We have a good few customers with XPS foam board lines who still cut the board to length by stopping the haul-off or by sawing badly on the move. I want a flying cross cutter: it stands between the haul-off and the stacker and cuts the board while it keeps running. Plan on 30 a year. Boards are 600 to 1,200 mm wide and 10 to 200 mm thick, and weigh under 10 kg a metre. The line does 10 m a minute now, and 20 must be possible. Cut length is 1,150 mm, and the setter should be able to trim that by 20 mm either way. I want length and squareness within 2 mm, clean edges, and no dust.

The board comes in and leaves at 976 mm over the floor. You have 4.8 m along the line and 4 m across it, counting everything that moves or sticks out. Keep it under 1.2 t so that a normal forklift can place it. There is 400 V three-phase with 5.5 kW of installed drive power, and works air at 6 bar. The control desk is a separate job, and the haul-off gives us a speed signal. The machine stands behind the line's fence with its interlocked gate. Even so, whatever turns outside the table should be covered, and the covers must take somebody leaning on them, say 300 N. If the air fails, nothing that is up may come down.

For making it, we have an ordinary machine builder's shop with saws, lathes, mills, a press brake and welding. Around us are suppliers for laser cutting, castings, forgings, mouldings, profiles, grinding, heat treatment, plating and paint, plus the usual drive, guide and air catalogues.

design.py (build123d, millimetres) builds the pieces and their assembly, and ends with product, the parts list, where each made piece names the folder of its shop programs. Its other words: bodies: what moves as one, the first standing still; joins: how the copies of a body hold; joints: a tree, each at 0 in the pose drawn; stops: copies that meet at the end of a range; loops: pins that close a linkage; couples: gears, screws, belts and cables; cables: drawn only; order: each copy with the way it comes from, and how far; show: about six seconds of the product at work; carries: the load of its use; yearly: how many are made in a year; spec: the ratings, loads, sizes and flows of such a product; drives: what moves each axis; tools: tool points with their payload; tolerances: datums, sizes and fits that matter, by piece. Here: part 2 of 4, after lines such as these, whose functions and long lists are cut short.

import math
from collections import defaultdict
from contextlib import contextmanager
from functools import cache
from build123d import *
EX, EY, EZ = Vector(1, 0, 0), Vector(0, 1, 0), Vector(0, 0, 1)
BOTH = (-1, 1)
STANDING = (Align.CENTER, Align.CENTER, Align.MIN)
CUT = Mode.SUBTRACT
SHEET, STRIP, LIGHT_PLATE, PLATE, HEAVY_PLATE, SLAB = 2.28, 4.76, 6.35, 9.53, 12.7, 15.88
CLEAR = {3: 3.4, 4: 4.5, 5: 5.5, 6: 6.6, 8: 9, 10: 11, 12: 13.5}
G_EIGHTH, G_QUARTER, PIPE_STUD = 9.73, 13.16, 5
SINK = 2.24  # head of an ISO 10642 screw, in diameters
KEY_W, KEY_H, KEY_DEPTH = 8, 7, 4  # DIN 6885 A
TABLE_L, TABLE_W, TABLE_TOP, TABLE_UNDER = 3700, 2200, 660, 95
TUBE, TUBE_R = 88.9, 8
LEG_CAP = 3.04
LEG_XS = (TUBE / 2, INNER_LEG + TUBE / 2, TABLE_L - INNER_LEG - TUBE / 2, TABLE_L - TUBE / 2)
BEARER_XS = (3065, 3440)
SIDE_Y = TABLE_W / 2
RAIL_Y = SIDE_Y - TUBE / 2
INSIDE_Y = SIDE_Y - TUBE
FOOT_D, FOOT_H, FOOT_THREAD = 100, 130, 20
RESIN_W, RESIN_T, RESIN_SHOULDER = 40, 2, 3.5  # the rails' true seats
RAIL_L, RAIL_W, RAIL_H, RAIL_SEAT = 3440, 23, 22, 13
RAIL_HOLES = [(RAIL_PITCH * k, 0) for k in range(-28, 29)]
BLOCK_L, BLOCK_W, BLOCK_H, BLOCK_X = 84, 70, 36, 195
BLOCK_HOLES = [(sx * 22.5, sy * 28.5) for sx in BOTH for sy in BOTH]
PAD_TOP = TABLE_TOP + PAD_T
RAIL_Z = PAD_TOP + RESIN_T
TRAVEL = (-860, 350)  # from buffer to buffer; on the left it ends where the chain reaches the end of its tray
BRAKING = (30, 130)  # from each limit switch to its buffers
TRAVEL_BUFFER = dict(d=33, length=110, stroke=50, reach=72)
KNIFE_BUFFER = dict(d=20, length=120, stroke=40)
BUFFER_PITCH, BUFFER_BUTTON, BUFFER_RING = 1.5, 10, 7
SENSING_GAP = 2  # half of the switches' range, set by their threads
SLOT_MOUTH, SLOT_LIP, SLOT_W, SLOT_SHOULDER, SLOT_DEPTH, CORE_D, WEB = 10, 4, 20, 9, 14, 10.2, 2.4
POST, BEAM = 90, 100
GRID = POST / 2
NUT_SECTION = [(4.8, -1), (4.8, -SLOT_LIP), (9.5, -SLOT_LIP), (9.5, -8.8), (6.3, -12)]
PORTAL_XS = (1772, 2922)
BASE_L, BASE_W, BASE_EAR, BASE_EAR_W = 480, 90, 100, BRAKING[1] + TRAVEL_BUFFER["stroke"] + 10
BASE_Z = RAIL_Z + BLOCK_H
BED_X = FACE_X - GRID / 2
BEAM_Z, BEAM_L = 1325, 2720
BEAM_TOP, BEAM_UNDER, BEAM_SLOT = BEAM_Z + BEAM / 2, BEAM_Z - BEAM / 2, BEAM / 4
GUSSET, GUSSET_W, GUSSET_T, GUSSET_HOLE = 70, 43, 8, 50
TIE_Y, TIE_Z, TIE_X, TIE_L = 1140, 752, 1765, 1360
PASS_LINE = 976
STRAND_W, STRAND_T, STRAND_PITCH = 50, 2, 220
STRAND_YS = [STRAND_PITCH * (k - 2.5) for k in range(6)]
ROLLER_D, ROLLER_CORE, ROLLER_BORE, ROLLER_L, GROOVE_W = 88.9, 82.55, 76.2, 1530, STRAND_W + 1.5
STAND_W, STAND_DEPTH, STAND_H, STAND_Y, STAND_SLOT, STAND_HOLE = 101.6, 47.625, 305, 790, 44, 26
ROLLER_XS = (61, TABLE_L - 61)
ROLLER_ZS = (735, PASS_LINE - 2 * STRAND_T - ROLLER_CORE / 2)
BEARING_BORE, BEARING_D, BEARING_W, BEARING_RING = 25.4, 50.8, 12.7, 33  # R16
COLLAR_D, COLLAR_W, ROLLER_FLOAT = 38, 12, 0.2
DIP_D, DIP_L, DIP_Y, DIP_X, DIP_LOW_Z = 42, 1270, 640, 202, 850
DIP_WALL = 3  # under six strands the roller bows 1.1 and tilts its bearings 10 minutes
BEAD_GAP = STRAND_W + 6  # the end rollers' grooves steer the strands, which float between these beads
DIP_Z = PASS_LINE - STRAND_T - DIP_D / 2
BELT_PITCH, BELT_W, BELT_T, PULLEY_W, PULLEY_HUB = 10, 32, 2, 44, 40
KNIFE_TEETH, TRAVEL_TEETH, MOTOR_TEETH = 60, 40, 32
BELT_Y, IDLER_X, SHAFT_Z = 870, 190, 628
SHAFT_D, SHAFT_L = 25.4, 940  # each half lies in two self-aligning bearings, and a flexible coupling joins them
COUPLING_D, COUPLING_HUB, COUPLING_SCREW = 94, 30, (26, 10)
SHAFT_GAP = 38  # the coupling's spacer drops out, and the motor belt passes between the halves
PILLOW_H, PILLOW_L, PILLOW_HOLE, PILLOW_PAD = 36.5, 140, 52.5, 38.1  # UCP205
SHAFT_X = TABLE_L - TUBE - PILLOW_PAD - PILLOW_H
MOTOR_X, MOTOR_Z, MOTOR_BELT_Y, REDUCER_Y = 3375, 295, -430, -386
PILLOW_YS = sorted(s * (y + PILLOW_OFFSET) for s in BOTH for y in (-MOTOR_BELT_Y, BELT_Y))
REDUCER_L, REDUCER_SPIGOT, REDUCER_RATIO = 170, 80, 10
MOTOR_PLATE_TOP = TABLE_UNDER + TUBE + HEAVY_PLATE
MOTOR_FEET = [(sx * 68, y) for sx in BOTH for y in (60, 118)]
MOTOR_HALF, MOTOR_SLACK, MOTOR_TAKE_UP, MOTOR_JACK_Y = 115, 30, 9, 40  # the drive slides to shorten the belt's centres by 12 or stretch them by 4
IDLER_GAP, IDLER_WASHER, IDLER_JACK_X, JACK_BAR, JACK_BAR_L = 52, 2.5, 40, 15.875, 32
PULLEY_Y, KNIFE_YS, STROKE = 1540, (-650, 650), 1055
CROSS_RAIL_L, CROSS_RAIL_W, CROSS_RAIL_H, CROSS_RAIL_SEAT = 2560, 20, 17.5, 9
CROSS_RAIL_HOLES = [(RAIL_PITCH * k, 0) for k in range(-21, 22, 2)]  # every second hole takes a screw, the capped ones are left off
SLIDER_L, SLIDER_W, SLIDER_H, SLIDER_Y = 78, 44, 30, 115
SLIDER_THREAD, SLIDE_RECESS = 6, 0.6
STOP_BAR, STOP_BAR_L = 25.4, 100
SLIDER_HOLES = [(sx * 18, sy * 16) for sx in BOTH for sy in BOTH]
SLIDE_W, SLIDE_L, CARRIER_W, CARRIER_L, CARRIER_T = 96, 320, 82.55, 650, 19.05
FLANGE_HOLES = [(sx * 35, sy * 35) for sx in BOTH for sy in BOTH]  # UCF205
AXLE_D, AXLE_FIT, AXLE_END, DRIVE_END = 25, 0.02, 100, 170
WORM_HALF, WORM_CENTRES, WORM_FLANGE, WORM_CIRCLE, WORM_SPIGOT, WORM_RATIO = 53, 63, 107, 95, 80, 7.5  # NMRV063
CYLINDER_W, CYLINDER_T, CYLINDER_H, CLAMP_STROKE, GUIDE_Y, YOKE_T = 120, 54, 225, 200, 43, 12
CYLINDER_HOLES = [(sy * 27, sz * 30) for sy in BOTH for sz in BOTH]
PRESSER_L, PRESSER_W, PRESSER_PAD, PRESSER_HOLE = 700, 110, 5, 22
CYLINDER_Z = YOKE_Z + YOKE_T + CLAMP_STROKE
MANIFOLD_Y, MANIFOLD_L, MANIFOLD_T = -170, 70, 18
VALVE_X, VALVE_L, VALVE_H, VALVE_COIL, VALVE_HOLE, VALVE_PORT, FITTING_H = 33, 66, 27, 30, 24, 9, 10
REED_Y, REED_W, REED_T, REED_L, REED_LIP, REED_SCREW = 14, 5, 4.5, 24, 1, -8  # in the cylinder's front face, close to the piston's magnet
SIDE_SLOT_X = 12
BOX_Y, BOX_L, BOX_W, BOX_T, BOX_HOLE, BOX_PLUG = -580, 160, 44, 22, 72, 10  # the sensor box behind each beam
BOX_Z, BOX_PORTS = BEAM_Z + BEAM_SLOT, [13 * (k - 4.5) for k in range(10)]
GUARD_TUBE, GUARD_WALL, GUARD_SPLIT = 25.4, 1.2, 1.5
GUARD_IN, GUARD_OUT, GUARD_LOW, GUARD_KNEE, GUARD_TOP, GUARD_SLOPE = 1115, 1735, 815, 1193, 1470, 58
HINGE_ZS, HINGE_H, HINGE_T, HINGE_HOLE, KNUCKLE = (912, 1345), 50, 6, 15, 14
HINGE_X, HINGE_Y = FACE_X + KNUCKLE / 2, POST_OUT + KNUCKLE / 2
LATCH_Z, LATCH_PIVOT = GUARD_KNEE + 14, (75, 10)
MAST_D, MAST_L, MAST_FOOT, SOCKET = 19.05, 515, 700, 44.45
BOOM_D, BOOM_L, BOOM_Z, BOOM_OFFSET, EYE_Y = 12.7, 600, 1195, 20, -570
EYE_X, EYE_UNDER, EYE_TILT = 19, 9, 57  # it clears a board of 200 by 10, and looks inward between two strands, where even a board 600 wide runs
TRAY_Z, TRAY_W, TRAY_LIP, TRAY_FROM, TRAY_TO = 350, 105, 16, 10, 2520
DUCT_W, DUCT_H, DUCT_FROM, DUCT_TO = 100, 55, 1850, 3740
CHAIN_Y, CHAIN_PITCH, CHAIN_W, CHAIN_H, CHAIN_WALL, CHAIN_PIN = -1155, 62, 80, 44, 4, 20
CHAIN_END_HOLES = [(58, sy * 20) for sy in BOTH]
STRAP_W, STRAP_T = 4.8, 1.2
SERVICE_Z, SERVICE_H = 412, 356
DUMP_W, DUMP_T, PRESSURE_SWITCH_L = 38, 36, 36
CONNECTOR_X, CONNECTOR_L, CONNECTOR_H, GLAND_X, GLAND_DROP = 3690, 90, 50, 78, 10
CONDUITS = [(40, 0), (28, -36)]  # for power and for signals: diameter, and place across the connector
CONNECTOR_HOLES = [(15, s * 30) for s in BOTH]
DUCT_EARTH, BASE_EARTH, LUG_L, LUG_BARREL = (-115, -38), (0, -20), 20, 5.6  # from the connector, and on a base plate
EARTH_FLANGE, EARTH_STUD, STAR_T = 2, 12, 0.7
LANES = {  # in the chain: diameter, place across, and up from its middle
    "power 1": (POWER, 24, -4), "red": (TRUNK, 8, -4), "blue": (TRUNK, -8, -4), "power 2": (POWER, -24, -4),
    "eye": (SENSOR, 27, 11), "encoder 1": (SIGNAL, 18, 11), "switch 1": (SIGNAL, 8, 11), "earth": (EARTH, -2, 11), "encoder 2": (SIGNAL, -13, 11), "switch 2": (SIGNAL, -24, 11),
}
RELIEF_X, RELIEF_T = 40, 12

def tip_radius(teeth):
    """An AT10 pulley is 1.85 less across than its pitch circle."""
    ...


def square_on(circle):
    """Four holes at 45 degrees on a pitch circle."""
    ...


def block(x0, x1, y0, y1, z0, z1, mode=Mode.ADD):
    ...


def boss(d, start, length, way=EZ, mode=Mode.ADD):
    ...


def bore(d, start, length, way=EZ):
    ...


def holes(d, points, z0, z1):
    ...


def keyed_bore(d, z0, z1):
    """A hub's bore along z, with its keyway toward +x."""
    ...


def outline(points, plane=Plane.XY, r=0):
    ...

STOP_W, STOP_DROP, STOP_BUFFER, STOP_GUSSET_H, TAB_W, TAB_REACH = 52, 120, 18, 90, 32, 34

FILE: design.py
def make_sensor_mast():
    with BuildPart() as mast:
        Cylinder(MAST_D / 2, MAST_L, align=STANDING)
    return mast.part


def make_sensor_boom():
    with BuildPart() as boom:
        Cylinder(BOOM_D / 2, BOOM_L, align=STANDING)
    return boom.part


# ---------------------------------------------------------------- bought: fasteners

CAP_HEADS = {3: (5.5, 2.5), 4: (7, 3), 5: (8.5, 4), 6: (10, 5), 8: (13, 6), 10: (16, 8), 12: (18, 10)}  # ISO 4762: head, key
NUTS = {6: (10, 5.2), 8: (13, 6.8), 12: (18, 10.8), 16: (24, 14.8), 20: (30, 18)}  # ISO 4032: across flats, height
HEX_HEADS = {6: 4, 8: 5.3, 12: 7.5}  # ISO 4017


def hexagon(across_flats, z):
    with BuildSketch(Plane.XY.offset(z)) as shape:
        RegularPolygon(across_flats / 2, 6, major_radius=False)
    return shape.sketch


def make_screw(d, length):
    head, key = CAP_HEADS[d]
    with BuildPart() as screw:
        boss(head, (0, 0, 0), d)
        boss(d, (0, 0, -length), length)
        extrude(hexagon(key, d), -0.55 * d, mode=CUT)
    return screw.part


def make_hex_screw(d, length):
    with BuildPart() as screw:
        extrude(hexagon(NUTS[d][0], 0), HEX_HEADS[d])
        boss(d, (0, 0, -length), length)
    return screw.part


def make_sunk_screw(d, length):
    head = d * SINK / 2
    with BuildPart() as screw:
        revolve(outline([(0, -length), (d / 2, -length), (d / 2, d / 2 - head), (head, 0), (0, 0)], Plane.XZ), Axis.Z)
        extrude(hexagon(math.ceil(CAP_HEADS[d][1] - 1), 0), -0.44 * d, mode=CUT)
    return screw.part


def make_set_screw(d, length):
    with BuildPart() as screw:
        boss(d, (0, 0, -length), length)
        extrude(hexagon(d / 2, 0), -0.39 * length, mode=CUT)
    return screw.part


def make_nut(d, thin=False):
    across_flats, height = NUTS[d][0], d / 2 if thin else NUTS[d][1]
    with BuildPart() as nut:
        extrude(hexagon(across_flats, 0), height)
        bore(d, (0, 0, 0), height)
    return nut.part


def make_ring(inside, outside, height):
    """A washer, or a ring of a ball bearing."""
    with BuildPart() as ring:
        boss(outside, (0, 0, 0), height)
        bore(inside, (0, 0, 0), height)
    return ring.part


def make_key(length):
    with BuildPart() as key:
        with BuildSketch():
            SlotOverall(length, KEY_W)
        extrude(amount=KEY_H)
    return key.part


SLOT_NUTS = {  # length, thread, holes
    "Slot nut": (20, 8, [0]),
    "Slot bar": (GRID + 20, 8, [-GRID / 2, GRID / 2]),
    "Hinge slot bar": (2 * HINGE_HOLE + 16, 6, [-HINGE_HOLE, HINGE_HOLE]),
    "Rail slot nut": (20, 5, [0]),
}


def make_slot_nut(name):
    """Its origin lies in the profile's face, x along the slot. A sprung ball in its back keeps it where it is put, in upright slots too."""
    length, thread, xs = SLOT_NUTS[name]
    with BuildPart() as nut:
        extrude(outline([(-u, v) for u, v in NUT_SECTION] + NUT_SECTION[::-1], Plane.YZ), length / 2, both=True)
        holes(thread, [(x, 0) for x in xs], -SLOT_DEPTH, 0)
        boss(3, (xs[0] + 7, 0, -SLOT_DEPTH), 3)  # the ball
    return nut.part


def make_tie_rod():
    with BuildPart() as rod:
        boss(20, (0, 0, -TIE_L), TIE_L)
    return rod.part


def make_levelling_foot():
    with BuildPart() as foot:
        revolve(outline([(0, 0), (FOOT_D / 2, 0), (FOOT_D / 2, 8), (30, 20), (14, 24), (14, 34), (FOOT_THREAD / 2, 34), (FOOT_THREAD / 2, FOOT_H), (0, FOOT_H)], Plane.XZ), Axis.Z)
    return foot.part


def hydraulic_buffer(d, length, stroke, reach):
    """The button stands at z = reach. The rod is drawn out, in one with the threaded body"""
    boss(0.75 * d, (0, 0, reach), BUFFER_BUTTON, -EZ)
    boss(0.3 * d, (0, 0, reach), BUFFER_BUTTON + stroke, -EZ)
    boss(d, (0, 0, reach - BUFFER_BUTTON - stroke), length, -EZ)


def make_travel_buffer():
    with BuildPart() as buffer:
        hydraulic_buffer(**TRAVEL_BUFFER)
        boss(TRAVEL_BUFFER["d"] + 6, (0, 0, 0), BUFFER_RING)
    return buffer.part


def make_buffer_nut():
    with BuildPart() as nut:
        extrude(hexagon(41, 0), BUFFER_RING)
        bore(TRAVEL_BUFFER["d"], (0, 0, 0), BUFFER_RING)
    return nut.part


KNIFE_BUFFER_REACH = BEAM_L / 2 + HEAVY_PLATE - (STROKE + SLIDER_Y + STOP_BAR_L / 2)


def make_knife_buffer():
    with BuildPart() as buffer:
        hydraulic_buffer(**KNIFE_BUFFER, reach=KNIFE_BUFFER_REACH)
        extrude(hexagon(24, 0), -BUFFER_RING)
    return buffer.part


def make_shaft_collar():
    with BuildPart() as collar:
        boss(BEARING_RING - 1, (0, 0, 0), 1)
        boss(COLLAR_D, (0, 0, 1), COLLAR_W - 1)
        bore(BEARING_BORE + 0.04, (0, 0, 0), COLLAR_W)
        bore(6, (0, 0, COLLAR_W / 2), COLLAR_D, EY)
    return collar.part


def make_corner_bracket():
    with BuildPart() as bracket:
        extrude(outline([(0, 0), (GUSSET, 0), (GUSSET, GUSSET_T), (GUSSET_T, GUSSET), (0, GUSSET)], Plane.YZ), GUSSET_W / 2, both=True)
        block(4 - GUSSET_W / 2, GUSSET_W / 2 - 4, GUSSET_T, GUSSET, GUSSET_T, GUSSET, CUT)
        with BuildSketch(Plane.YZ):
            for middle, length in ((31, 50), (21, 26)):
                with Locations((middle, middle)):
                    SlotOverall(length, 7, rotation=-45)
        extrude(amount=GUSSET_W, both=True, mode=CUT)
        bore(CLEAR[8], (0, GUSSET_HOLE, 0), GUSSET_T)
        bore(CLEAR[8], (0, 0, GUSSET_HOLE), GUSSET_T, EY)
    return bracket.part


# ---------------------------------------------------------------- bought: guides, bearings, pulleys, belts

def rail_section(w, h, play=0.0):
    half = [(w / 2 + play, 0), (w / 2 + play, 0.35 * h), (w / 2 - 3 + play, 0.5 * h), (w / 2 - 3 + play, 0.62 * h), (w / 2 + play, 0.77 * h), (w / 2 + play, h + play)]
    return outline(half + [(-u, v) for u, v in half[::-1]], Plane.YZ)


def profile_rail(length, w, h, seat, points, d):
    with BuildPart() as rail:
        extrude(rail_section(w, h), length / 2, both=True)
        holes(d + 1, points, 0, seat)
        holes(CAP_HEADS[d][0] + 1, points, seat, h)
    return rail.part


def rail_block(length, w, h, rail, points, d, depth):
    with BuildPart() as runner:
        block(10 - length / 2, length / 2 - 10, -w / 2, w / 2, h - 15, h)
        block(-length / 2, length / 2, -rail[0] - 1, rail[0] + 1, 5, h - 1)  # body, end caps and wipers
        extrude(rail_section(*rail, 0.04), length, both=True, mode=CUT)
        holes(d, points, h - depth, h)
    return runner.part


def make_travel_rail():
    return profile_rail(RAIL_L, RAIL_W, RAIL_H, RAIL_SEAT, RAIL_HOLES, 6)


def make_rail_seat():
    """Levelling resin, cast between the welded pad and a master straightedge; the rail is pushed against its shoulder."""
    with BuildPart() as seat:
        Box(RAIL_L, RESIN_W, RESIN_T, align=STANDING)
        block(-RAIL_L / 2, RAIL_L / 2, RAIL_W / 2, RESIN_W / 2, RESIN_T, RESIN_T + RESIN_SHOULDER)
        holes(CLEAR[6], RAIL_HOLES, 0, RESIN_T)
    return seat.part


def make_travel_block():
    return rail_block(BLOCK_L, BLOCK_W, BLOCK_H, (RAIL_W, RAIL_H), BLOCK_HOLES, 8, 15)


def make_cross_rail():
    return profile_rail(CROSS_RAIL_L, CROSS_RAIL_W, CROSS_RAIL_H, CROSS_RAIL_SEAT, CROSS_RAIL_HOLES, 5)


def make_cross_block():
    return rail_block(SLIDER_L, SLIDER_W, SLIDER_H, (CROSS_RAIL_W, CROSS_RAIL_H), SLIDER_HOLES, 5, SLIDER_THREAD)


INSERT_D, INSERT_BACK, INSERT_FRONT, INSERT_SCREW = 34, 14.3, 19.8, 15.5  # UC205, from the middle of its balls


def insert_seat(centre, way):
    bore(INSERT_D + 0.06, Vector(centre) - way * 30, 60, way)
    bore(42.06, Vector(centre) - way * 7.03, 14.06, way)


def make_bearing_insert(d):
    with BuildPart() as ring:
        boss(INSERT_D, (0, 0, -INSERT_BACK), INSERT_BACK + INSERT_FRONT)
        boss(42, (0, 0, -7), 14)
        bore(d, (0, 0, -INSERT_BACK), INSERT_BACK + INSERT_FRONT)
        bore(6, (0, 0, INSERT_SCREW), INSERT_D, EX)
    return ring.part


def make_flange_bearing():
    with BuildPart() as housing:
        with BuildSketch():
            RectangleRounded(95, 95, 12)
        extrude(amount=14)
        boss(68, (0, 0, 14), 13)
        holes(12, FLANGE_HOLES, 0, 14)
        insert_seat((0, 0, 16), EZ)
    return housing.part


def make_pillow_block():
    with BuildPart() as housing:
        block(-PILLOW_L / 2, PILLOW_L / 2, -19, 19, 0, 15)
        block(-34, 34, -11, 11, 15, PILLOW_H)
        boss(68, (0, -11, PILLOW_H), 22, EY)
        holes(13, [(s * PILLOW_HOLE, 0) for s in BOTH], 0, 15)
        insert_seat((0, 0, PILLOW_H), EY)
    return housing.part


def toothed_rim(teeth):
    r = tip_radius(teeth)
    with BuildSketch() as rim:
        Circle(r)
        with PolarLocations(r, teeth):
            Polygon((-2.35, -2.6), (0.5, -3.9), (0.5, 3.9), (-2.35, 2.6), align=None, mode=CUT)
    return rim.sketch


def make_pulley(teeth, d, keyed=True):
    r = tip_radius(teeth)
    with BuildPart() as pulley:
        extrude(toothed_rim(teeth), PULLEY_W / 2 - 4, both=True)
        for s in BOTH:
            boss(2 * r + 9, (0, 0, s * (PULLEY_W / 2 - 4)), 4, EZ * s)
        if keyed:
            boss(56, (0, 0, 0), PULLEY_HUB)
            keyed_bore(d, -PULLEY_W / 2, PULLEY_HUB)
            bore(8, (0, 0, PULLEY_HUB - 8), 28, EY)
        else:
            bore(42.06, (0, 0, -12.03), 24.06)
            bore(25.06, (0, 0, -PULLEY_W / 2), PULLEY_W)
    return pulley.part


COUPLING_ZS = [s * (SHAFT_GAP + COUPLING_HUB) / 2 for s in BOTH]


def make_shaft_coupling():
    """Two slit hubs that clamp at any angle, and a spacer between two disc packs."""
    (x, seat), r = COUPLING_SCREW, COUPLING_D / 2
    with BuildPart() as coupling:
        Cylinder(r - 10, SHAFT_GAP)
        Cylinder(r, SHAFT_GAP - 16)
        Cylinder(r - 20, SHAFT_GAP, mode=CUT)
        for z in COUPLING_ZS:
            boss(COUPLING_D, (0, 0, z - COUPLING_HUB / 2), COUPLING_HUB)
            bore(SHAFT_D, (0, 0, z - COUPLING_HUB / 2), COUPLING_HUB)
            block(0, r, -1, 1, z - COUPLING_HUB / 2 - 2, z + COUPLING_HUB / 2 + 2, CUT)
            bore(8, (x, 0, z), r, -EY)
            bore(CLEAR[8], (x, 0, z), seat, EY)
            bore(14, (x, seat, z), r, EY)
    return coupling.part


def make_idler_sleeve():
    with BuildPart() as sleeve:
        Cylinder(12.5, IDLER_GAP)
        Cylinder(21, 24)
        bore(12.2, (0, 0, -IDLER_GAP / 2), IDLER_GAP)
    return sleeve.part


def make_belt(teeth_a, teeth_b, centres):  # its teeth are left off
    """The belt's back round two pulleys."""
    with BuildPart() as belt:
        with BuildSketch():
            for grow, mode in ((BELT_T, Mode.ADD), (0, CUT)):
                a, b = tip_radius(teeth_a) + grow, tip_radius(teeth_b) + grow
                nx = (a - b) / centres
                ny = math.sqrt(1 - nx * nx)
                with BuildLine():
                    left = ThreePointArc((a * nx, a * ny), (-a, 0), (a * nx, -a * ny))
                    right = ThreePointArc((centres + b * nx, -b * ny), (centres + b, 0), (centres + b * nx, b * ny))
                    Line(left @ 1, right @ 0)
                    Line(right @ 1, left @ 0)
                make_face(mode=mode)
        extrude(amount=BELT_W / 2, both=True)
    return belt.part


STRAND_ENDS = [x + travel + end * (DIP_X + DIP_D / 3) for x, travel, end in zip(PORTAL_XS, TRAVEL, BOTH)]  # clear of the carriage at both ends of its travel
STRAND_LAPS = (TRAVEL[1], 150)


def make_strand():
    """The stretch of an endless strand that runs round the end rollers."""
    r = ROLLER_CORE / 2
    with BuildPart() as strand:
        with BuildSketch(Plane.XZ):
            with Locations((TABLE_L / 2, sum(ROLLER_ZS) / 2)):
                for grow, mode in ((r + STRAND_T, Mode.ADD), (r, CUT)):
                    RectangleRounded(ROLLER_XS[1] - ROLLER_XS[0] + 2 * grow, ROLLER_ZS[1] - ROLLER_ZS[0] + 2 * grow, grow, mode=mode)
            with Locations((sum(STRAND_ENDS) / 2, PASS_LINE - STRAND_T)):
                Rectangle(STRAND_ENDS[1] - STRAND_ENDS[0], 4 * STRAND_T, mode=CUT)
        extrude(amount=STRAND_W / 2, both=True)
    return strand.part


def make_strand_dips():
    """The stretch that dips under both knives and travels with them."""
    r = (DIP_D + STRAND_T) / 2
    high, low, wall = DIP_Z + r, DIP_LOW_Z - r, DIP_X - r
    dips = [(x + u, z) for x in PORTAL_XS for u, z in ((-wall, high), (-wall, low), (wall, low), (wall, high))]
    with BuildPart() as strand:
        with BuildSketch(Plane.XZ):
            with BuildLine():
                FilletPolyline((STRAND_ENDS[0] - STRAND_LAPS[0], high), *dips, (STRAND_ENDS[1] + STRAND_LAPS[1], high), radius=r)
                offset(amount=STRAND_T / 2, side=Side.BOTH)
            make_face()
        extrude(amount=STRAND_W / 2, both=True)
    return strand.part


def make_dip_roller():
    with BuildPart() as shell:
        Cylinder(DIP_D / 2, DIP_L)
        with Locations(*[(0, 0, y + s * (BEAD_GAP / 2 + 2)) for y in STRAND_YS for s in BOTH]):
            Cylinder(DIP_D / 2 + STRAND_T, 4)  # beads that keep the strands on track
        Cylinder(DIP_D / 2 - DIP_WALL, DIP_L - 30, mode=CUT)
        Cylinder(6.03, DIP_L, mode=CUT)
    return shell.part


def make_dip_roller_axle():
    with BuildPart() as axle:
        Cylinder(6, 2 * DIP_Y)
        for s in BOTH:
            boss(17, (0, 0, s * DIP_Y), DIP_Y - DIP_L / 2 - 0.2, EZ * -s)
            bore(8, (0, 0, s * DIP_Y), 15, EZ * -s)
    return axle.part


# ---------------------------------------------------------------- bought: motors and gearing

KNIFE_SERVO = dict(size=110, length=135, spigot=95, circle=130, shaft=19)
TRAVEL_SERVO = dict(size=130, length=190, spigot=110, circle=145, shaft=22)
SERVO_FLANGE, SERVO_CAP, SERVO_SHAFT, PLUG_REACH = 12, 48, 40, 135


def make_servo(size, length, spigot, circle, shaft):
    """Its flange lies on z = 0; the power plug and the encoder plug point to -x."""
    with BuildPart() as servo:
        with BuildSketch():
            RectangleRounded(size, size, 5)
        extrude(amount=SERVO_FLANGE)
        with BuildSketch(Plane.XY.offset(SERVO_FLANGE)):
            Rectangle(size, size)
            with GridLocations(size, size, 2, 2):
                RectangleRounded(size - circle / 2 ** 0.5 + 18, size - circle / 2 ** 0.5 + 18, 9, mode=CUT)
        extrude(amount=length - SERVO_FLANGE)
        boss(size - 30, (0, 0, length), SERVO_CAP)
        fillet(servo.edges().sort_by(Axis.Z)[-1], 6)
        boss(spigot - 0.04, (0, 0, -3), 3)
        block(-size / 2 - 28, 0, -18, 18, length - 50, length - 12)
        for z, reach in ((length - 30, PLUG_REACH), (length + SERVO_CAP / 2, PLUG_REACH - 15)):
            boss(22, (-20, 0, z), reach - 20, -EX)
            boss(32, (28 - reach, 0, z), 26, EX)
            boss(27, (3 - reach, 0, z), 14, EX)
        holes(CLEAR[8], square_on(circle), 0, SERVO_FLANGE)
        bore(shaft + 0.06, (0, 0, -3), length)
        bore(0.6 * size + 1, (0, 0, 19.9), length - 39.8)
    return servo.part


def make_servo_rotor(size, length, spigot, circle, shaft):
    with BuildPart() as rotor:
        boss(shaft, (0, 0, -SERVO_SHAFT), SERVO_SHAFT + length - 5)
        boss(0.6 * size, (0, 0, 20), length - 40)
        block(0, shaft / 2 + 2.5, -3, 3, -SERVO_SHAFT, -10)  # its key
    return rotor.part


def motor_socket(shaft, z):
    """The keyed socket for the shaft of a servo whose flange lies at z."""
    bore(shaft, (0, 0, z - SERVO_SHAFT), SERVO_SHAFT)
    block(0, shaft / 2 + 2.8, -3, 3, z - SERVO_SHAFT, z, CUT)


def make_worm_box():
    """Output along x; the worm stands upright on the -y side."""
    y = -WORM_CENTRES
    with BuildPart() as box:
        with BuildSketch(Plane.YZ):
            with Locations((-15, 0)):
                RectangleRounded(174, 144, 6)
        extrude(amount=50, both=True)
        for s in BOTH:
            with BuildSketch(Plane.YZ.offset(s * 50)):  # pockets between the ribs
                with Locations((-15, 0)):
                    RectangleRounded(158, 128, 6)
                Rectangle(220, 22, mode=CUT)
            extrude(amount=-s * 12, mode=CUT)
            boss(122, (0, 0, 0), 46, EX * s)
            with BuildSketch(Plane.YZ.offset(s * 46)):  # the output face with its eight bosses
                Circle(46)
                with PolarLocations(WORM_CIRCLE / 2, 8):
                    Circle(8)
            extrude(amount=s * (WORM_HALF - 46))
            boss(WORM_SPIGOT - 0.04, (s * WORM_HALF, 0, 0), 3, EX * s)
            for u, v in square_on(WORM_CIRCLE):
                bore(8, (s * WORM_HALF, u, v), 14, EX * -s)
            for sz in BOTH:
                bore(8.5, (s * 30, -102, sz * 54), 10, EY)
        block(-50, 50, -102, -97, -36, 36, CUT)  # between the machined feet
        boss(16, (0, -97, -16), 4, -EY)  # oil plug
        boss(76, (0, y, 60), WORM_FLANGE - 72)
        with BuildSketch(Plane.XY.offset(WORM_FLANGE)):
            with Locations((0, y)):
                RectangleRounded(114, 114, 6)
        extrude(amount=-14)
        holes(8, [(u, y + v) for u, v in square_on(KNIFE_SERVO["circle"])], WORM_FLANGE - 14, WORM_FLANGE)
        bore(KNIFE_SERVO["spigot"], (0, y, WORM_FLANGE - 4), 4)
        bore(40.06, (-60, 0, 0), 120, EX)
        bore(98, (-15.05, 0, 0), 30.1, EX)
        bore(30.06, (0, y, -60), 170)
        bore(40.06, (0, y, -60.05), 12.1)
    return box.part


def make_worm():  # its thread is left off
    with BuildPart() as worm:
        boss(30, (0, 0, -60), WORM_FLANGE + 52)
        boss(40, (0, 0, -60), 12)
        motor_socket(KNIFE_SERVO["shaft"], WORM_FLANGE)
    return worm.part


def make_worm_wheel():  # its teeth are left off
    with BuildPart() as wheel:
        Cylinder(20, 112)
        Cylinder(WORM_CENTRES - 15.5, 30)
        keyed_bore(AXLE_D, -56, 56)
    return wheel.part


def make_reducer():
    """The output face lies on z = 0, the servo's face at REDUCER_L."""
    with BuildPart() as case:
        for size, z0, z1 in ((120, 0, 18), (130, REDUCER_L - 45, REDUCER_L)):
            with BuildSketch(Plane.XY.offset(z0)):
                RectangleRounded(size, size, 8)
            extrude(amount=z1 - z0)
        boss(115, (0, 0, 0), REDUCER_L)
        boss(REDUCER_SPIGOT, (0, 0, -5), 5)
        holes(8, square_on(130), 0, 18)
        holes(8, square_on(TRAVEL_SERVO["circle"]), REDUCER_L - 18, REDUCER_L)
        bore(TRAVEL_SERVO["spigot"], (0, 0, REDUCER_L - 4), 4)
        bore(35.06, (0, 0, -5), REDUCER_L + 5)
        bore(80.06, (0, 0, 29.95), 40.1)
        bore(50.06, (0, 0, 99.95), 15.1)
    return case.part


def make_reducer_output():
    with BuildPart() as carrier:
        boss(AXLE_D, (0, 0, -84), 84)
        boss(35, (0, 0, -22), 52)
        boss(80, (0, 0, 30), 40)
        block(0, AXLE_D / 2 + KEY_H - KEY_DEPTH, -KEY_W / 2, KEY_W / 2, -78, -28)  # its key
    return carrier.part


def make_reducer_input():
    with BuildPart() as sun:
        boss(35, (0, 0, 70.5), REDUCER_L - 78.5)
        boss(50, (0, 0, 100), 15)
        motor_socket(TRAVEL_SERVO["shaft"], REDUCER_L)
    return sun.part


# ---------------------------------------------------------------- bought: air and sensors

PORT_ZS, PORT_D, PORT_L = (14, CYLINDER_H - 12), 15, 25
SWITCH_L, SWITCH_NOSE = 45, STRIP + (BEAM - CARRIER_W) / 2 - LIGHT_PLATE - SENSING_GAP
SWITCH_TAIL = SWITCH_L - SWITCH_NOSE
LIMIT_L, LIMIT_NOSE = 55, STRIP + PLATE + (BEAM - CARRIER_W) / 2 - SENSING_GAP
LIMIT_TAIL, TAB_Z = LIMIT_L - LIMIT_NOSE, BASE_Z - SENSING_GAP - LIMIT_NOSE


def make_clamp_cylinder():
    """Its rods leave it at z = 0; the ports and the reed switches' slots look to +x."""
    side_slots = [Location((sx * SIDE_SLOT_X, sy * CYLINDER_W / 2), 90 + 90 * sy) for sx in BOTH for sy in BOTH]
    reed_slots = [Location((CYLINDER_T / 2, s * REED_Y), 90) for s in BOTH]
    with BuildPart() as body:
        with BuildSketch():
            RectangleRounded(CYLINDER_T, CYLINDER_W, 3)
            with Locations(*side_slots, *reed_slots):
                Rectangle(CLEAR[3], 3 * REED_LIP, mode=CUT)
                with Locations((0, REED_LIP + REED_T / 2)):
                    Rectangle(REED_W + 0.1, REED_T, mode=CUT)
        extrude(amount=CYLINDER_H)
        bore(40, (0, 0, 8), CLAMP_STROKE + 12)
        bore(16.06, (0, 0, 0), 8)
        holes(20.06, [(0, s * GUIDE_Y) for s in BOTH], 0, CYLINDER_H)
        for y, z in CYLINDER_HOLES:
            bore(8.5, (-CYLINDER_T / 2, y, BEAM_Z - CYLINDER_Z + z), CYLINDER_T, EX)
            bore(14, (CYLINDER_T / 2, y, BEAM_Z - CYLINDER_Z + z), 8, -EX)
        bore(G_EIGHTH, (CYLINDER_T / 2, 0, PORT_ZS[0]), PIPE_STUD + 1.5, -EX)
        boss(PORT_D, (CYLINDER_T / 2, 0, PORT_ZS[1]), PORT_L, EX)  # flow control
    return body.part


def make_clamp_rods():
    with BuildPart() as rods:
        block(-22, 22, -59, 59, 0, YOKE_T)
        boss(16, (0, 0, YOKE_T), CLAMP_STROKE + 8)
        boss(39.9, (0, 0, YOKE_T + CLAMP_STROKE + 8), 12)
        for s in BOTH:
            boss(20, (0, s * GUIDE_Y, YOKE_T), CLAMP_STROKE + 40)
        holes(8, [(0, s * PRESSER_HOLE) for s in BOTH], 0, YOKE_T)
    return rods.part


def make_reed_switch():
    with BuildPart() as switch:
        Box(REED_W, REED_T, REED_L)
        bore(3, (0, -REED_T / 2, REED_SCREW), REED_T, EY)
    return switch.part


def make_check_valve():
    """It stands in the lifting port, with its flow control; the pilot port looks to +y."""
    with BuildPart() as valve:
        boss(G_EIGHTH, (0, 0, 0), PIPE_STUD, -EZ)
        boss(PORT_D, (0, 0, 0), PORT_L)
        boss(12, (0, 0, PORT_L - 7), PORT_L, EY)
    return valve.part


VALVE_HOLES = [(sx * VALVE_X, sy * VALVE_HOLE) for sx in BOTH for sy in BOTH]


def make_air_manifold():
    feet = [(s * BEAM_SLOT, 0) for s in BOTH]
    with BuildPart() as manifold:
        Box(BEAM - 4, MANIFOLD_L, MANIFOLD_T, align=STANDING)
        holes(CLEAR[8], feet, 0, MANIFOLD_T)
        holes(14, feet, MANIFOLD_T / 2, MANIFOLD_T)
        holes(4, VALVE_HOLES, MANIFOLD_T - 11, MANIFOLD_T)
        boss(14, (0, MANIFOLD_L / 2, MANIFOLD_T / 2), 25, EY)  # silencer
    return manifold.part


def make_solenoid_valve():
    with BuildPart() as valve:
        Box(18, VALVE_L, VALVE_H, align=STANDING)
        block(-10, 10, -VALVE_L / 2 - VALVE_COIL, -VALVE_L / 2, 2, VALVE_H)
        holes(CLEAR[4], [(0, s * VALVE_HOLE) for s in BOTH], 0, VALVE_H)
        for s in BOTH:
            boss(13, (0, s * VALVE_PORT, VALVE_H), FITTING_H)
    return valve.part


def make_sensor_box():
    feet = [(s * BOX_HOLE, 0) for s in BOTH]
    with BuildPart() as box:
        with BuildSketch():
            RectangleRounded(BOX_L, BOX_W, 4)
        extrude(amount=BOX_T)
        holes(CLEAR[5], feet, 0, BOX_T)
        holes(10, feet, CROSS_RAIL_SEAT, BOX_T)
        for x in BOX_PORTS:  # keyed M8 plugs
            boss(10, (x, 0, BOX_T), BOX_PLUG)
    return box.part


def mounting_ears():
    block(-34, 34, -10, 10, 0, 4)
    holes(CLEAR[6], [(s * 25, 0) for s in BOTH], 0, 4)


def make_air_regulator():
    with BuildPart() as unit:
        mounting_ears()
        block(-19, 19, -20, 20, 0, 46)
        boss(30, (0, 20, 26), 53, EY)
        boss(34, (0, -20, 26), 67, -EY)
        boss(34, (0, 0, 46), 12)
    return unit.part


def make_dump_valve():
    with BuildPart() as valve:
        mounting_ears()
        block(-DUMP_W / 2, DUMP_W / 2, -30, 30, 0, DUMP_T)
        block(-11, 11, -80, -30, 3, DUMP_T)
        boss(26, (0, 30, DUMP_T / 2), 22, EY)  # the knob, with its hole for a padlock
        bore(7, (-13, 43, DUMP_T / 2), 26, EX)
        bore(G_QUARTER, (0, 0, DUMP_T), 2 * PIPE_STUD + 2, -EZ)
    return valve.part


def make_pressure_switch():
    with BuildPart() as switch:
        boss(G_QUARTER, (0, 0, 0), 2 * PIPE_STUD, -EZ)
        extrude(hexagon(22, 0), 8)
        boss(20, (0, 0, 0), PRESSURE_SWITCH_L)
    return switch.part


def make_proximity_switch():
    with BuildPart() as switch:
        boss(12, (0, 0, SWITCH_TAIL), SWITCH_L, -EZ)
        extrude(hexagon(17, 0), 4)
    return switch.part


def make_limit_switch():
    with BuildPart() as switch:
        boss(12, (0, 0, LIMIT_TAIL), LIMIT_L, -EZ)
        extrude(hexagon(17, 0), 4)
    return switch.part


def make_cross_clamp():
    with BuildPart() as clamp:
        block(-BOOM_OFFSET - 16, 20, -16, 16, -16, 16)
        bore(MAST_D + 0.1, (0, 0, -16), 32)
        bore(BOOM_D + 0.1, (-BOOM_OFFSET, -16, 0), 32, EY)
        bore(6, (0, 0, 0), 20, EX)
        bore(6, (-BOOM_OFFSET, 0, 0), 16, -EX)
    return clamp.part


def make_photo_eye():
    with BuildPart() as eye:
        block(-16, EYE_X - 7, -10, 10, -EYE_UNDER, 12)
        block(EYE_X - 7, EYE_X + 7, -10, 10, -EYE_UNDER, 28)
        boss(10, (EYE_X, 0, 5), 17, (-EZ).rotate(Axis.X, EYE_TILT))
        bore(BOOM_D + 0.1, (0, -10, 0), 20, EY)
        bore(6, (0, 0, 0), 16, -EX)
    return eye.part


def make_base_connector():
    with BuildPart() as housing:
        with BuildSketch():
            RectangleRounded(CONNECTOR_L, 88, 4)
        extrude(amount=CONNECTOR_H)
        boss(44, (0, 0, CONNECTOR_H / 2), GLAND_X, EX)
        for d, y in CONDUITS:
            boss(d + 10, (GLAND_X, y, -GLAND_DROP), GLAND_DROP + CONNECTOR_H)
        holes(6, CONNECTOR_HOLES, 0, 12)
    return housing.part


def make_earth_stud():
    with BuildPart() as stud:
        boss(12, (0, 0, 0), EARTH_FLANGE)
        boss(6, (0, 0, EARTH_FLANGE), EARTH_STUD)
    return stud.part


def make_earth_lug():
    with BuildPart() as lug:
        boss(12, (0, 0, 0), 1)
        block(0, LUG_L - 7, -2, 2, 0, 1)
        boss(LUG_BARREL, (LUG_L, 0, LUG_BARREL / 2 + 0.2), 9, -EX)
        bore(6.4, (0, 0, 0), 1)
    return lug.part


def make_cable_tie(tube, lead):
    """Round a square tube along z, and a thin lead that lies on its +y face at x = lead."""
    a = tube / 2
    inside = outline([(-a, -a), (a, -a), (a, a), (lead + 4, a + 6), (lead - 4, a + 6), (-a, a)], r=2)
    with BuildPart() as tie:
        with BuildSketch():
            offset(inside, STRAP_T)
            add(inside, mode=CUT)
        extrude(amount=STRAP_W / 2, both=True)
        block(lead - 3, lead + 3, a + 6.5, a + 12, -4, 4)
    return tie.part


def make_hank_tie():
    """A figure of eight round the mast and the hank of spare lead on its near side."""
    with BuildPart() as tie:
        with BuildSketch():
            for grow, mode in ((STRAP_T, Mode.ADD), (0, CUT)):
                Circle(MAST_D / 2 + grow, mode=mode)
                with Locations((-7, -MAST_D / 2 - STRAP_T - 19)):
                    RectangleRounded(64 + 2 * grow, 38 + 2 * grow, 12 + grow, mode=mode)
        extrude(amount=STRAP_W / 2, both=True)
        block(4, 10, -55, -49, -4, 4)
    return tie.part


# ---------------------------------------------------------------- bought: cable chain

def chain_plates(pivot, middle, outer):
    """Both side plates from a pivot to the link's middle; outer plates lie outside the next link's inner ones."""
    y = CHAIN_W / 2 - (CHAIN_WALL if outer else 2 * CHAIN_WALL + 0.2)
    for s in BOTH:
        boss(CHAIN_H, (pivot, s * y, 0), CHAIN_WALL, EY * s)
        block(pivot, middle, s * y, s * (y + CHAIN_WALL), -CHAIN_H / 2, CHAIN_H / 2)
        block(middle - 6, middle + 6, s * (CHAIN_W / 2 - 2 * CHAIN_WALL - 0.2), s * CHAIN_W / 2, -CHAIN_H / 2, CHAIN_H / 2)
        bore(CHAIN_PIN + (-0.04 if outer else 0.2), (pivot, s * y, 0), CHAIN_WALL, EY * s)


def make_chain_link():
    middle = CHAIN_PITCH / 2
    with BuildPart() as link:
        chain_plates(0, middle, True)
        chain_plates(CHAIN_PITCH, middle, False)
        for s in BOTH:
            block(middle - 10, middle + 10, 2 * CHAIN_WALL + 0.2 - CHAIN_W / 2, CHAIN_W / 2 - 2 * CHAIN_WALL - 0.2, s * (CHAIN_H / 2 - CHAIN_WALL), s * CHAIN_H / 2)
    return link.part


def make_chain_end(outer):
    with BuildPart() as end:
        chain_plates(0, CHAIN_PITCH / 2, outer)
        block(CHAIN_PITCH / 2, 75, -CHAIN_W / 2, CHAIN_W / 2, -CHAIN_H / 2, CHAIN_H / 2)
        block(CHAIN_PITCH / 2, 75, 2 * CHAIN_WALL + 0.2 - CHAIN_W / 2, CHAIN_W / 2 - 2 * CHAIN_WALL - 0.2, CHAIN_WALL - CHAIN_H / 2, CHAIN_H / 2, CUT)
        holes(CLEAR[6], CHAIN_END_HOLES, -CHAIN_H / 2, 0)
    return end.part


def make_strain_relief():
    half = CHAIN_W / 2 - 2 * CHAIN_WALL
    with BuildPart() as insert:
        block(-RELIEF_T / 2, RELIEF_T / 2, -half, half, CHAIN_WALL - CHAIN_H / 2, CHAIN_H / 2)
        for d, y, up in LANES.values():
            bore(d, (-RELIEF_T / 2, y, up), RELIEF_T, EX)
    return insert.part


def make_chain_pin():
    with BuildPart() as pin:
        boss(CHAIN_PIN, (0, 0, -2 * CHAIN_WALL), 2 * CHAIN_WALL + 0.5)
    return pin.part


# ---------------------------------------------------------------- bought: guard fittings

POST_LEAF_HOLE, DOOR_LEAF_HOLE = HINGE_X - BED_X, GUARD_IN + GUARD_TUBE / 2 - HINGE_Y


def make_hinge_leaf(hole, pinned):
    """The pin stands on z; the leaf runs along +x and lies on y = -KNUCKLE / 2."""
    r, third = KNUCKLE / 2, HINGE_H / 4
    with BuildPart() as leaf:
        block(0, hole + 10, -r, HINGE_T - r, -HINGE_H / 2, HINGE_H / 2)
        Cylinder(r, HINGE_H)
        if pinned:
            block(-r, r + 3.2, -r, r, -third - 0.1, third + 0.1, CUT)
            Cylinder(3, HINGE_H)
        else:
            for s in BOTH:
                block(-r, r + 3.2, -r, r, s * third, s * HINGE_H, CUT)
            Cylinder(3.05, HINGE_H, mode=CUT)
        with Locations(*[Plane((hole, HINGE_T - r, s * HINGE_HOLE), z_dir=EY) for s in BOTH]):
            CounterSinkHole(CLEAR[6] / 2, 6 * SINK / 2, HINGE_T, 90)
    return leaf.part


def make_latch_base():
    x, z = LATCH_PIVOT
    with BuildPart() as base:
        block(32, x + 10, -11, 11, 0, 2)
        for s in BOTH:
            block(x - 8, x + 8, s * 8.1, s * 11, 0, z + 6)
        boss(4, (x, -11, z), 22, EY)
    return base.part


def make_latch_lever():  # lever and loop in one
    x, z = LATCH_PIVOT
    with BuildPart() as lever:
        block(15, x, -8, 8, z - 5, z + 5)
        boss(10, (x, -8, z), 16, EY)
        block(-24, 15, -8, 8, z - 2, z + 2)
        block(-20, 11, -5, 5, z - 2, z + 2, CUT)
        bore(4.1, (x, -8, z), 16, EY)
    return lever.part


def make_latch_keeper():
    with BuildPart() as keeper:
        block(-24, -5, -11, 11, 0, 2)
        block(-19.9, -14, -4, 4, 0, LATCH_PIVOT[1] + 4)
    return keeper.part


# ================================================================ where every copy goes, in the order of assembly

PLACES, BODIES = defaultdict(list), defaultdict(list, table=[])
JOINS, JOINTS, COUPLES, STOPS, DRIVES, TOOLS, ORDER = [], [], [], [], [], [], []
BENCHES = [ORDER]
THREAD_LOCKED = [  # on the knife slides, the clamp feet and the shafts, jack screws, and screws with a short grip
    "Screw M6x16", "Screw M6x25", "Screw M8x16", "Screw M8x25", "Sunk screw M3x8", "Sunk screw M5x14", "Sunk screw M8x20", "Sunk screw M8x50",
    "Hex screw M6x20", "Hex screw M8x55", "Hex screw M12x55", "Set screw M6x6", "Set screw M8x12"]


def spot(origin, z=EZ, x=None, y=None):
    """A place, by its origin and the way its z and its x or y point."""
    return Plane(Vector(origin), x_dir=Vector(y).cross(z) if y is not None else x, z_dir=z).location


def upright_at(*origin):
    return Location(Vector(*origin))


def on(place, x, y, z=0):
    return (place * Pos(x, y, z)).position


def copy(piece, place, body):
    PLACES[piece].append(place)
    BODIES[body].append(name := f"{piece}-{len(PLACES[piece])}")
    return name


def step(names, way, travel=100):
    """way: the side that they come from, a list of moves outward, or how a belt is laid in place."""
    how = {"in_place": way} if isinstance(way, str) else {"path": way} if isinstance(way, list) else {"from": way, "travel": travel}
    BENCHES[-1].append({"put": names, **how})
    return names


def put(piece, place, body, way, travel=100, **joined):
    name = step([copy(piece, place, body)], way, travel)[0]
    JOINS.extend([name, other, how] for how, others in joined.items() for other in others)
    return name


@contextmanager
def group(name, way, travel=100):
    """What is put inside is built aside, and then goes in as one."""
    BENCHES.append([])
    yield
    steps = BENCHES.pop()
    BENCHES[-1].append({"group": name, "steps": steps})
    step(["@" + name], way, travel)


def screws(d, length, points, way, body, kind="Screw", via=()):
    """via: the further moves outward, where the straight way is barred."""
    piece = f"{kind} M{d}x{length}"
    piece += ", thread lock" * (piece in THREAD_LOCKED)
    return step([copy(piece, spot(p, way), body) for p in points], [way * (length + 2), *via] if via else way, length + 2)


def nuts(d, points, way, body, travel=15, via=()):
    return step([copy(f"Nut M{d}", spot(p, way), body) for p in points], [way * travel, *via] if via else way, travel)


def into_slots(loaded, nut, points, out, along, grip, length, kind="Screw", via=()):
    """Screws through a plate into slot nuts; loaded is the earlier step in which the profile's nuts are slid in."""
    _, thread, xs = SLOT_NUTS[nut]
    loaded += [copy(nut, spot(p, out, along), "carriage") for p in points]
    screws(thread, length, [Vector(p) + along * x + out * grip for p in points for x in xs], out, "carriage", kind, via)


def joint(name, kind, carrier, at, axis, **more):
    JOINTS.append({"name": name, "type": kind, "on": carrier, "moves": name, "at": Vector(at), "axis": axis, **more})


def keyed_pulley(piece, place, d, body, way, travel):
    pulley = put(piece, place, body, way, travel)
    screws(8, 12, [on(place, 0, d / 2 + 12, PULLEY_HUB - 8)], Plane(place).y_dir, body, "Set screw")
    return pulley


def lock_insert(place, d, body):
    screws(6, 6, [on(place, d / 2 + 6, 0, INSERT_SCREW)], Plane(place).x_dir, body, "Set screw")


def weld_table():
    """Gives the rail pads."""
    low, high = TABLE_UNDER + TUBE / 2, TABLE_TOP - TUBE / 2
    legs, uppers, lowers, members, pads = {}, {}, {}, {}, {}

    def side(s):
        y = s * RAIL_Y
        with group(f"table side {s}", EY * s, 200):
            lowers[s] = put("Lower beam", spot((TUBE, y, low), EX, EZ), "table", EZ)
            inner = [put("Inner leg", upright_at(x, y, TABLE_UNDER + TUBE), "table", EZ, weld=[lowers[s]]) for x in LEG_XS[1:3]]
            uppers[s] = put("Upper beam", spot((TUBE, y, high), EX, EZ), "table", EZ, weld=inner)
            ends = [put("Corner leg", upright_at(x, y, TABLE_UNDER), "table", EX * way, weld=[lowers[s], uppers[s]]) for x, way in zip(LEG_XS[::3], BOTH)]
            legs[s] = [ends[0], *inner, ends[1]]
            for x, leg in zip(LEG_XS[::3], ends):
                put("Leg cap", upright_at(x, y, TABLE_TOP - LEG_CAP), "table", EZ, weld=[leg])
            for x, tube in zip((LEG_XS[0], TABLE_L / 2, LEG_XS[3]), (ends[0], lowers[s], ends[1])):
                put("Foot plate", upright_at(x, y, TABLE_UNDER - HEAVY_PLATE), "table", -EZ, 40, weld=[tube])
            pads[s] = put("Rail pad", upright_at(TABLE_L / 2, y, TABLE_TOP), "table", EZ, weld=[uppers[s]])  # packed level and stitch-welded; its top stays unpainted

    def bearer(s, x, z):
        return legs[s][LEG_XS.index(x)] if x in LEG_XS[::3] else (lowers if z == low else uppers)[s]

    side(1)
    for x, z in [(x, low) for x in LEG_XS + BEARER_XS] + [(x, high) for x in LEG_XS]:
        members[x, z] = put("Cross member", spot((x, -INSIDE_Y, z), EY, EX), "table", -EY, weld=[bearer(1, x, z)])
    side(-1)
    JOINS.extend([member, bearer(-1, x, z), "weld"] for (x, z), member in members.items())
    for s in BOTH:
        for x, end in zip(ROLLER_XS, LEG_XS[::3]):
            put("Roller stand", spot((x, s * STAND_Y, TABLE_TOP), EZ, y=EY * s), "table", EZ, weld=[members[end, high]])
        for face in BOTH:  # welded with the idler's sleeve clamped between them
            y = s * BELT_Y + face * (IDLER_GAP + PLATE) / 2
            lug = put("Idler lug", spot((IDLER_X, y - PLATE / 2, SHAFT_Z), EY, EX), "table", EX, weld=[members[LEG_XS[0], high]])
            put("Jack block", upright_at(IDLER_X + IDLER_JACK_X, y + face * (PLATE + JACK_BAR) / 2, SHAFT_Z), "table", EZ, weld=[lug])
    for y in PILLOW_YS:  # spaced by a gauge bar for welding
        put("Bearing pad", spot((TABLE_L - TUBE, y, SHAFT_Z), -EX, EZ), "table", -EX, weld=[members[LEG_XS[3], high]])
    for s, end in [(s, end) for s in BOTH for end in BOTH]:
        gusset = put("Stop gusset", spot((stop_x(end), s * (INSIDE_Y - LIGHT_PLATE / 2), TAB_Z), EY * end, EX * -end), "table", EZ, weld=[uppers[s]])
        put("Stop plate", spot((stop_x(end) + (end + s) * HEAVY_PLATE / 2, s * INSIDE_Y, STOP_Z), EX * -s, y=EZ), "table", EZ, 200, weld=[gusset, uppers[s]])
        if s == -end:
            put("Switch tab", spot((limit_switch_at(end).X, s * INSIDE_Y, TAB_Z), EZ, EY * -s), "table", EZ, weld=[gusset])
    base = put("Motor plate", foot := upright_at(MOTOR_X, REDUCER_Y - PLATE, TABLE_UNDER + TUBE), "table", EZ, weld=[members[BEARER_XS[1], low]])
    put("Jack block", spot(on(foot, MOTOR_HALF + MOTOR_SLACK + JACK_BAR / 2, MOTOR_JACK_Y, HEAVY_PLATE + JACK_BAR / 2), EY, EX), "table", EZ, weld=[base])
    put("Service plate", spot((TABLE_L, -RAIL_Y, SERVICE_Z), EX, y=EZ), "table", EX, weld=[legs[-1][3]])
    brackets = [put("Tray bracket", spot((x, -SIDE_Y, TRAY_Z - SHEET * (x < TRAY_TO)), -EZ, y=-EY), "table", -EY, weld=[leg]) for x, leg in zip(LEG_XS, legs[-1])]
    tray = put("Chain tray", spot(((TRAY_FROM + TRAY_TO) / 2, -SIDE_Y - TRAY_W, TRAY_Z), -EZ, y=EY), "table", EZ, weld=brackets[:3])
    duct = put("Cable duct", upright_at((DUCT_FROM + DUCT_TO) / 2, CHAIN_Y, TRAY_Z), "table", EZ, weld=[tray, brackets[3]])
    put("Earth stud", upright_at(CONNECTOR_X, CHAIN_Y, TRAY_Z + SHEET) * Pos(*DUCT_EARTH), "table", EZ, weld=[duct])  # stud-welded, and capped while the table is painted
    return pads


STOP_Z = BASE_Z + HEAVY_PLATE / 2


def stop_x(end):
    """The face of the stop plates at the left (-1) or right (1) end of the travel."""
    return PORTAL_XS[end > 0] + TRAVEL[end > 0] + end * (BASE_L / 2 + TRAVEL_BUFFER["reach"])


def limit_switch_at(end):
    """On the far side at the left end, on the near side at the right."""
    return Vector(stop_x(end) - end * (TRAVEL_BUFFER["reach"] + BRAKING[end > 0]), end * (TAB_REACH - INSIDE_Y), TAB_Z)


def fit_feet_and_rails(pads):
    feet = [(x, s * RAIL_Y) for s in BOTH for x in (LEG_XS[0], TABLE_L / 2, LEG_XS[3])]
    nuts(FOOT_THREAD, [(x, y, TABLE_UNDER - HEAVY_PLATE) for x, y in feet], -EZ, "table")
    step([copy("Levelling foot", upright_at(x, y, 0), "table") for x, y in feet], -EZ, FOOT_H)
    for s in BOTH:
        # The master is set by laser on the levelled table: each seat flat within 0.02 a metre, both level within 0.1, their shoulders parallel within 0.03.
        # The table is too long for the mill, so the seats are cast instead of milled
        put("Rail seat", upright_at(TABLE_L / 2, s * RAIL_Y, PAD_TOP), "table", "poured", glue=[pads[s]])
        put("Travel rail", place := upright_at(TABLE_L / 2, s * RAIL_Y, RAIL_Z), "table", EZ)
        screws(6, 25, [on(place, x, y, RAIL_SEAT) for x, y in RAIL_HOLES], EZ, "table")
        step([copy("Travel block", upright_at(x + end * BLOCK_X, s * RAIL_Y, RAIL_Z), "carriage") for x in PORTAL_XS for end in BOTH], EX, TABLE_L - PORTAL_XS[0] + BASE_L)
    JOINTS.append({"name": "travel", "type": "slide", "on": "table", "moves": "carriage", "at": (PORTAL_XS[1], 0, BASE_Z), "axis": EX, "range": TRAVEL})


def fit_travel_stops():
    for end, base in zip(BOTH, ("Base plate-1", "Base plate-3")):
        seats = [Vector(stop_x(end), s * (INSIDE_Y - STOP_BUFFER), STOP_Z) for s in BOTH]
        buffers = step([copy("Travel buffer", spot(p, EX * -end), "table") for p in seats], EX * -end, TRAVEL_BUFFER["length"])
        step([copy("Buffer nut", spot(p + EX * end * HEAVY_PLATE, EX * end), "table") for p in seats], EX * end, TRAVEL_BUFFER["length"])
        put("Limit switch", spot(limit_switch_at(end), -EZ), "table", [EZ * -35, EY * end * 60, EZ * 100])
        STOPS.append({"joint": "travel", "at": TRAVEL[end > 0], "between": [base, buffers[0]]})


def fit_travel_drive():
    def pillow_block(y, way):
        place = spot((SHAFT_X, y, SHAFT_Z), EY * way, EZ)
        step([copy("Pillow block", spot((SHAFT_X + PILLOW_H, y, SHAFT_Z), -EX, EZ), "table"), copy("Pillow block insert", place, "cross shaft")], EY * way, SHAFT_L)
        lock_insert(place, SHAFT_D, "cross shaft")

    def key(y):
        put("Key 8x7x50", spot((SHAFT_X, y, SHAFT_Z + SHAFT_D / 2 - KEY_DEPTH), EZ, EY), "cross shaft", EZ, 20)

    def pulley(y, way):
        key(y)
        return keyed_pulley("Travel pulley", spot((SHAFT_X, y, SHAFT_Z), EY * -way, EZ), SHAFT_D, "cross shaft", EY * way, SHAFT_L)

    with group("cross shaft", [EX * -10, EZ * 450]):
        coupling = put("Shaft coupling", middle := spot((SHAFT_X, 0, SHAFT_Z), EY, y=EZ), "cross shaft", EZ)
        for s in BOTH:
            put("Cross shaft", spot(middle.position, EY * s, EZ), "cross shaft", EY * s, clamp=[coupling])
        # One hub stays slack until both belts are tensioned and the portals stand square: that brings the two sides into phase.
        screws(8, 25, [on(middle, *COUPLING_SCREW, z) for z in COUPLING_ZS], EZ, "cross shaft")
        driven, pulleys = pulley(MOTOR_BELT_Y, -1), []
        for s in BOTH:
            pillow_block(s * PILLOW_YS[2], s)
            pulleys.append(pulley(s * BELT_Y, s))
            pillow_block(s * PILLOW_YS[3], s)
    feet, clear = [Vector(SHAFT_X + PILLOW_H - 15, y, SHAFT_Z + s * PILLOW_HOLE) for y in PILLOW_YS for s in BOTH], [EX * -120, EZ * 450]
    step([copy("Washer M10", spot(p, -EX), "table") for p in feet], clear)
    screws(10, 35, [p - EX * 2 for p in feet], -EX, "table", via=clear)
    joint("cross shaft", "hinge", "table", (SHAFT_X, 0, SHAFT_Z), EY)

    face = spot((MOTOR_X, REDUCER_Y, MOTOR_Z), EY, -EZ)
    with group("travel drive", EZ, 60):
        put("Motor bracket", foot := upright_at(MOTOR_X, REDUCER_Y - PLATE, MOTOR_PLATE_TOP), "table", EZ)
        _, output, sun = step([copy("Reducer", face, "table"), copy("Reducer output", face, "reducer output"), copy("Reducer input", face, "travel rotor")], EY, 260)
        screws(8, 25, [on(face, u, v, -PLATE) for u, v in square_on(130)], -EY, "table")
        flange = face * Pos(0, 0, REDUCER_L)
        servo = step([copy("Travel servo", flange, "table"), copy("Travel servo rotor", flange, "travel rotor")], EY)
        screws(8, 25, [on(flange, u, v, SERVO_FLANGE) for u, v in square_on(TRAVEL_SERVO["circle"])], EY, "table")
        driver = keyed_pulley("Motor pulley", spot((MOTOR_X, MOTOR_BELT_Y, MOTOR_Z), -EY, -EZ), AXLE_D, "reducer output", -EY, 100)
    step([copy("Heavy washer", foot * Pos(x, y, PLATE), "table") for x, y in MOTOR_FEET], EZ, 25)
    screws(10, 25, [on(foot, x, y, PLATE + 4) for x, y in MOTOR_FEET], EZ, "table", via=[EZ * 800])
    screws(8, 55, [on(foot, MOTOR_HALF + 55, MOTOR_JACK_Y, JACK_BAR / 2)], EX, "table", "Hex screw")  # it pushes the drive along its slots to tension the belt
    belt = put("Motor belt", spot((MOTOR_X, MOTOR_BELT_Y, MOTOR_Z), EY, (SHAFT_X - MOTOR_X, 0, SHAFT_Z - MOTOR_Z)), "table", "threaded")  # between the half shafts, with the coupling's spacer out
    joint("reducer output", "hinge", "table", face.position, EY)
    joint("travel rotor", "hinge", "table", flange.position, EY)
    COUPLES.extend([
        {"follows": "cross shaft", "drive": "travel", "ratio": 360 / (TRAVEL_TEETH * BELT_PITCH), "between": [pulleys[0], "Belt clamp-1"], "belt": "Travel belt-1"},
        {"follows": "reducer output", "drive": "cross shaft", "between": [driver, driven], "belt": belt},
        {"follows": "travel rotor", "drive": "reducer output", "ratio": REDUCER_RATIO, "between": [sun, output], "unit": True}])
    DRIVES.append({"joint": "travel", "by": servo, "rated": 1250, "peak": 2800, "speed": 1000})  # 7.2 N m, 32 mm a turn; the peak is limited to what the motor belt bears
    for k, (s, drive_pulley) in enumerate(zip(BOTH, pulleys), 1):
        centre, body = Vector(IDLER_X, s * BELT_Y, SHAFT_Z), f"travel idler {k}"
        idler, _ = step([copy("Idler pulley", spot(centre, EY), body), copy("Idler sleeve", spot(centre, EY), "table")], EX, 150)
        inner, outer = (spot(centre + way * (IDLER_GAP / 2 + PLATE), way) for way in (EY * -s, EY * s))
        put("Hardened washer", inner, "table", EY * -s, 25)  # the washers bridge the lugs' slots
        screws(12, 90, [on(inner, 0, 0, IDLER_WASHER)], EY * -s, "table")
        put("Hardened washer", outer, "table", EY * s, 25)
        nuts(12, [on(outer, 0, 0, IDLER_WASHER)], EY * s, "table", 25)
        jacks = [centre + Vector(CAP_HEADS[12][0] / 2 + 55, face * (IDLER_GAP / 2 + PLATE + JACK_BAR / 2), 0) for face in BOTH]
        screws(8, 55, jacks, EX, "table", "Hex screw", via=[EZ * 400])  # they push the axle along its slots to tension the belt
        belt = put("Travel belt", spot(centre, EY, EX), "table", "threaded")
        joint(body, "hinge", "table", centre, EY)
        COUPLES.append({"follows": body, "drive": "cross shaft", "between": [idler, drive_pulley], "belt": belt})


def corner_bracket(corner, slots, out, sx):
    """Under a bed beam, against a post's face that looks toward out."""
    put("Corner bracket", spot(corner, -EZ, y=out), "carriage", out - EZ, 20)
    into_slots(slots, "Slot nut", [corner - EZ * GUSSET_HOLE], out, EZ, GUSSET_T, 20, via=[out * 30, EX * sx * 200, EZ * 700])


def bracket_to_bed(corner, slots, out, sx):
    into_slots(slots, "Slot nut", [corner + out * GUSSET_HOLE], -EZ, EY, GUSSET_T, 20, via=[EZ * -30, EX * sx * 200, EZ * 700])
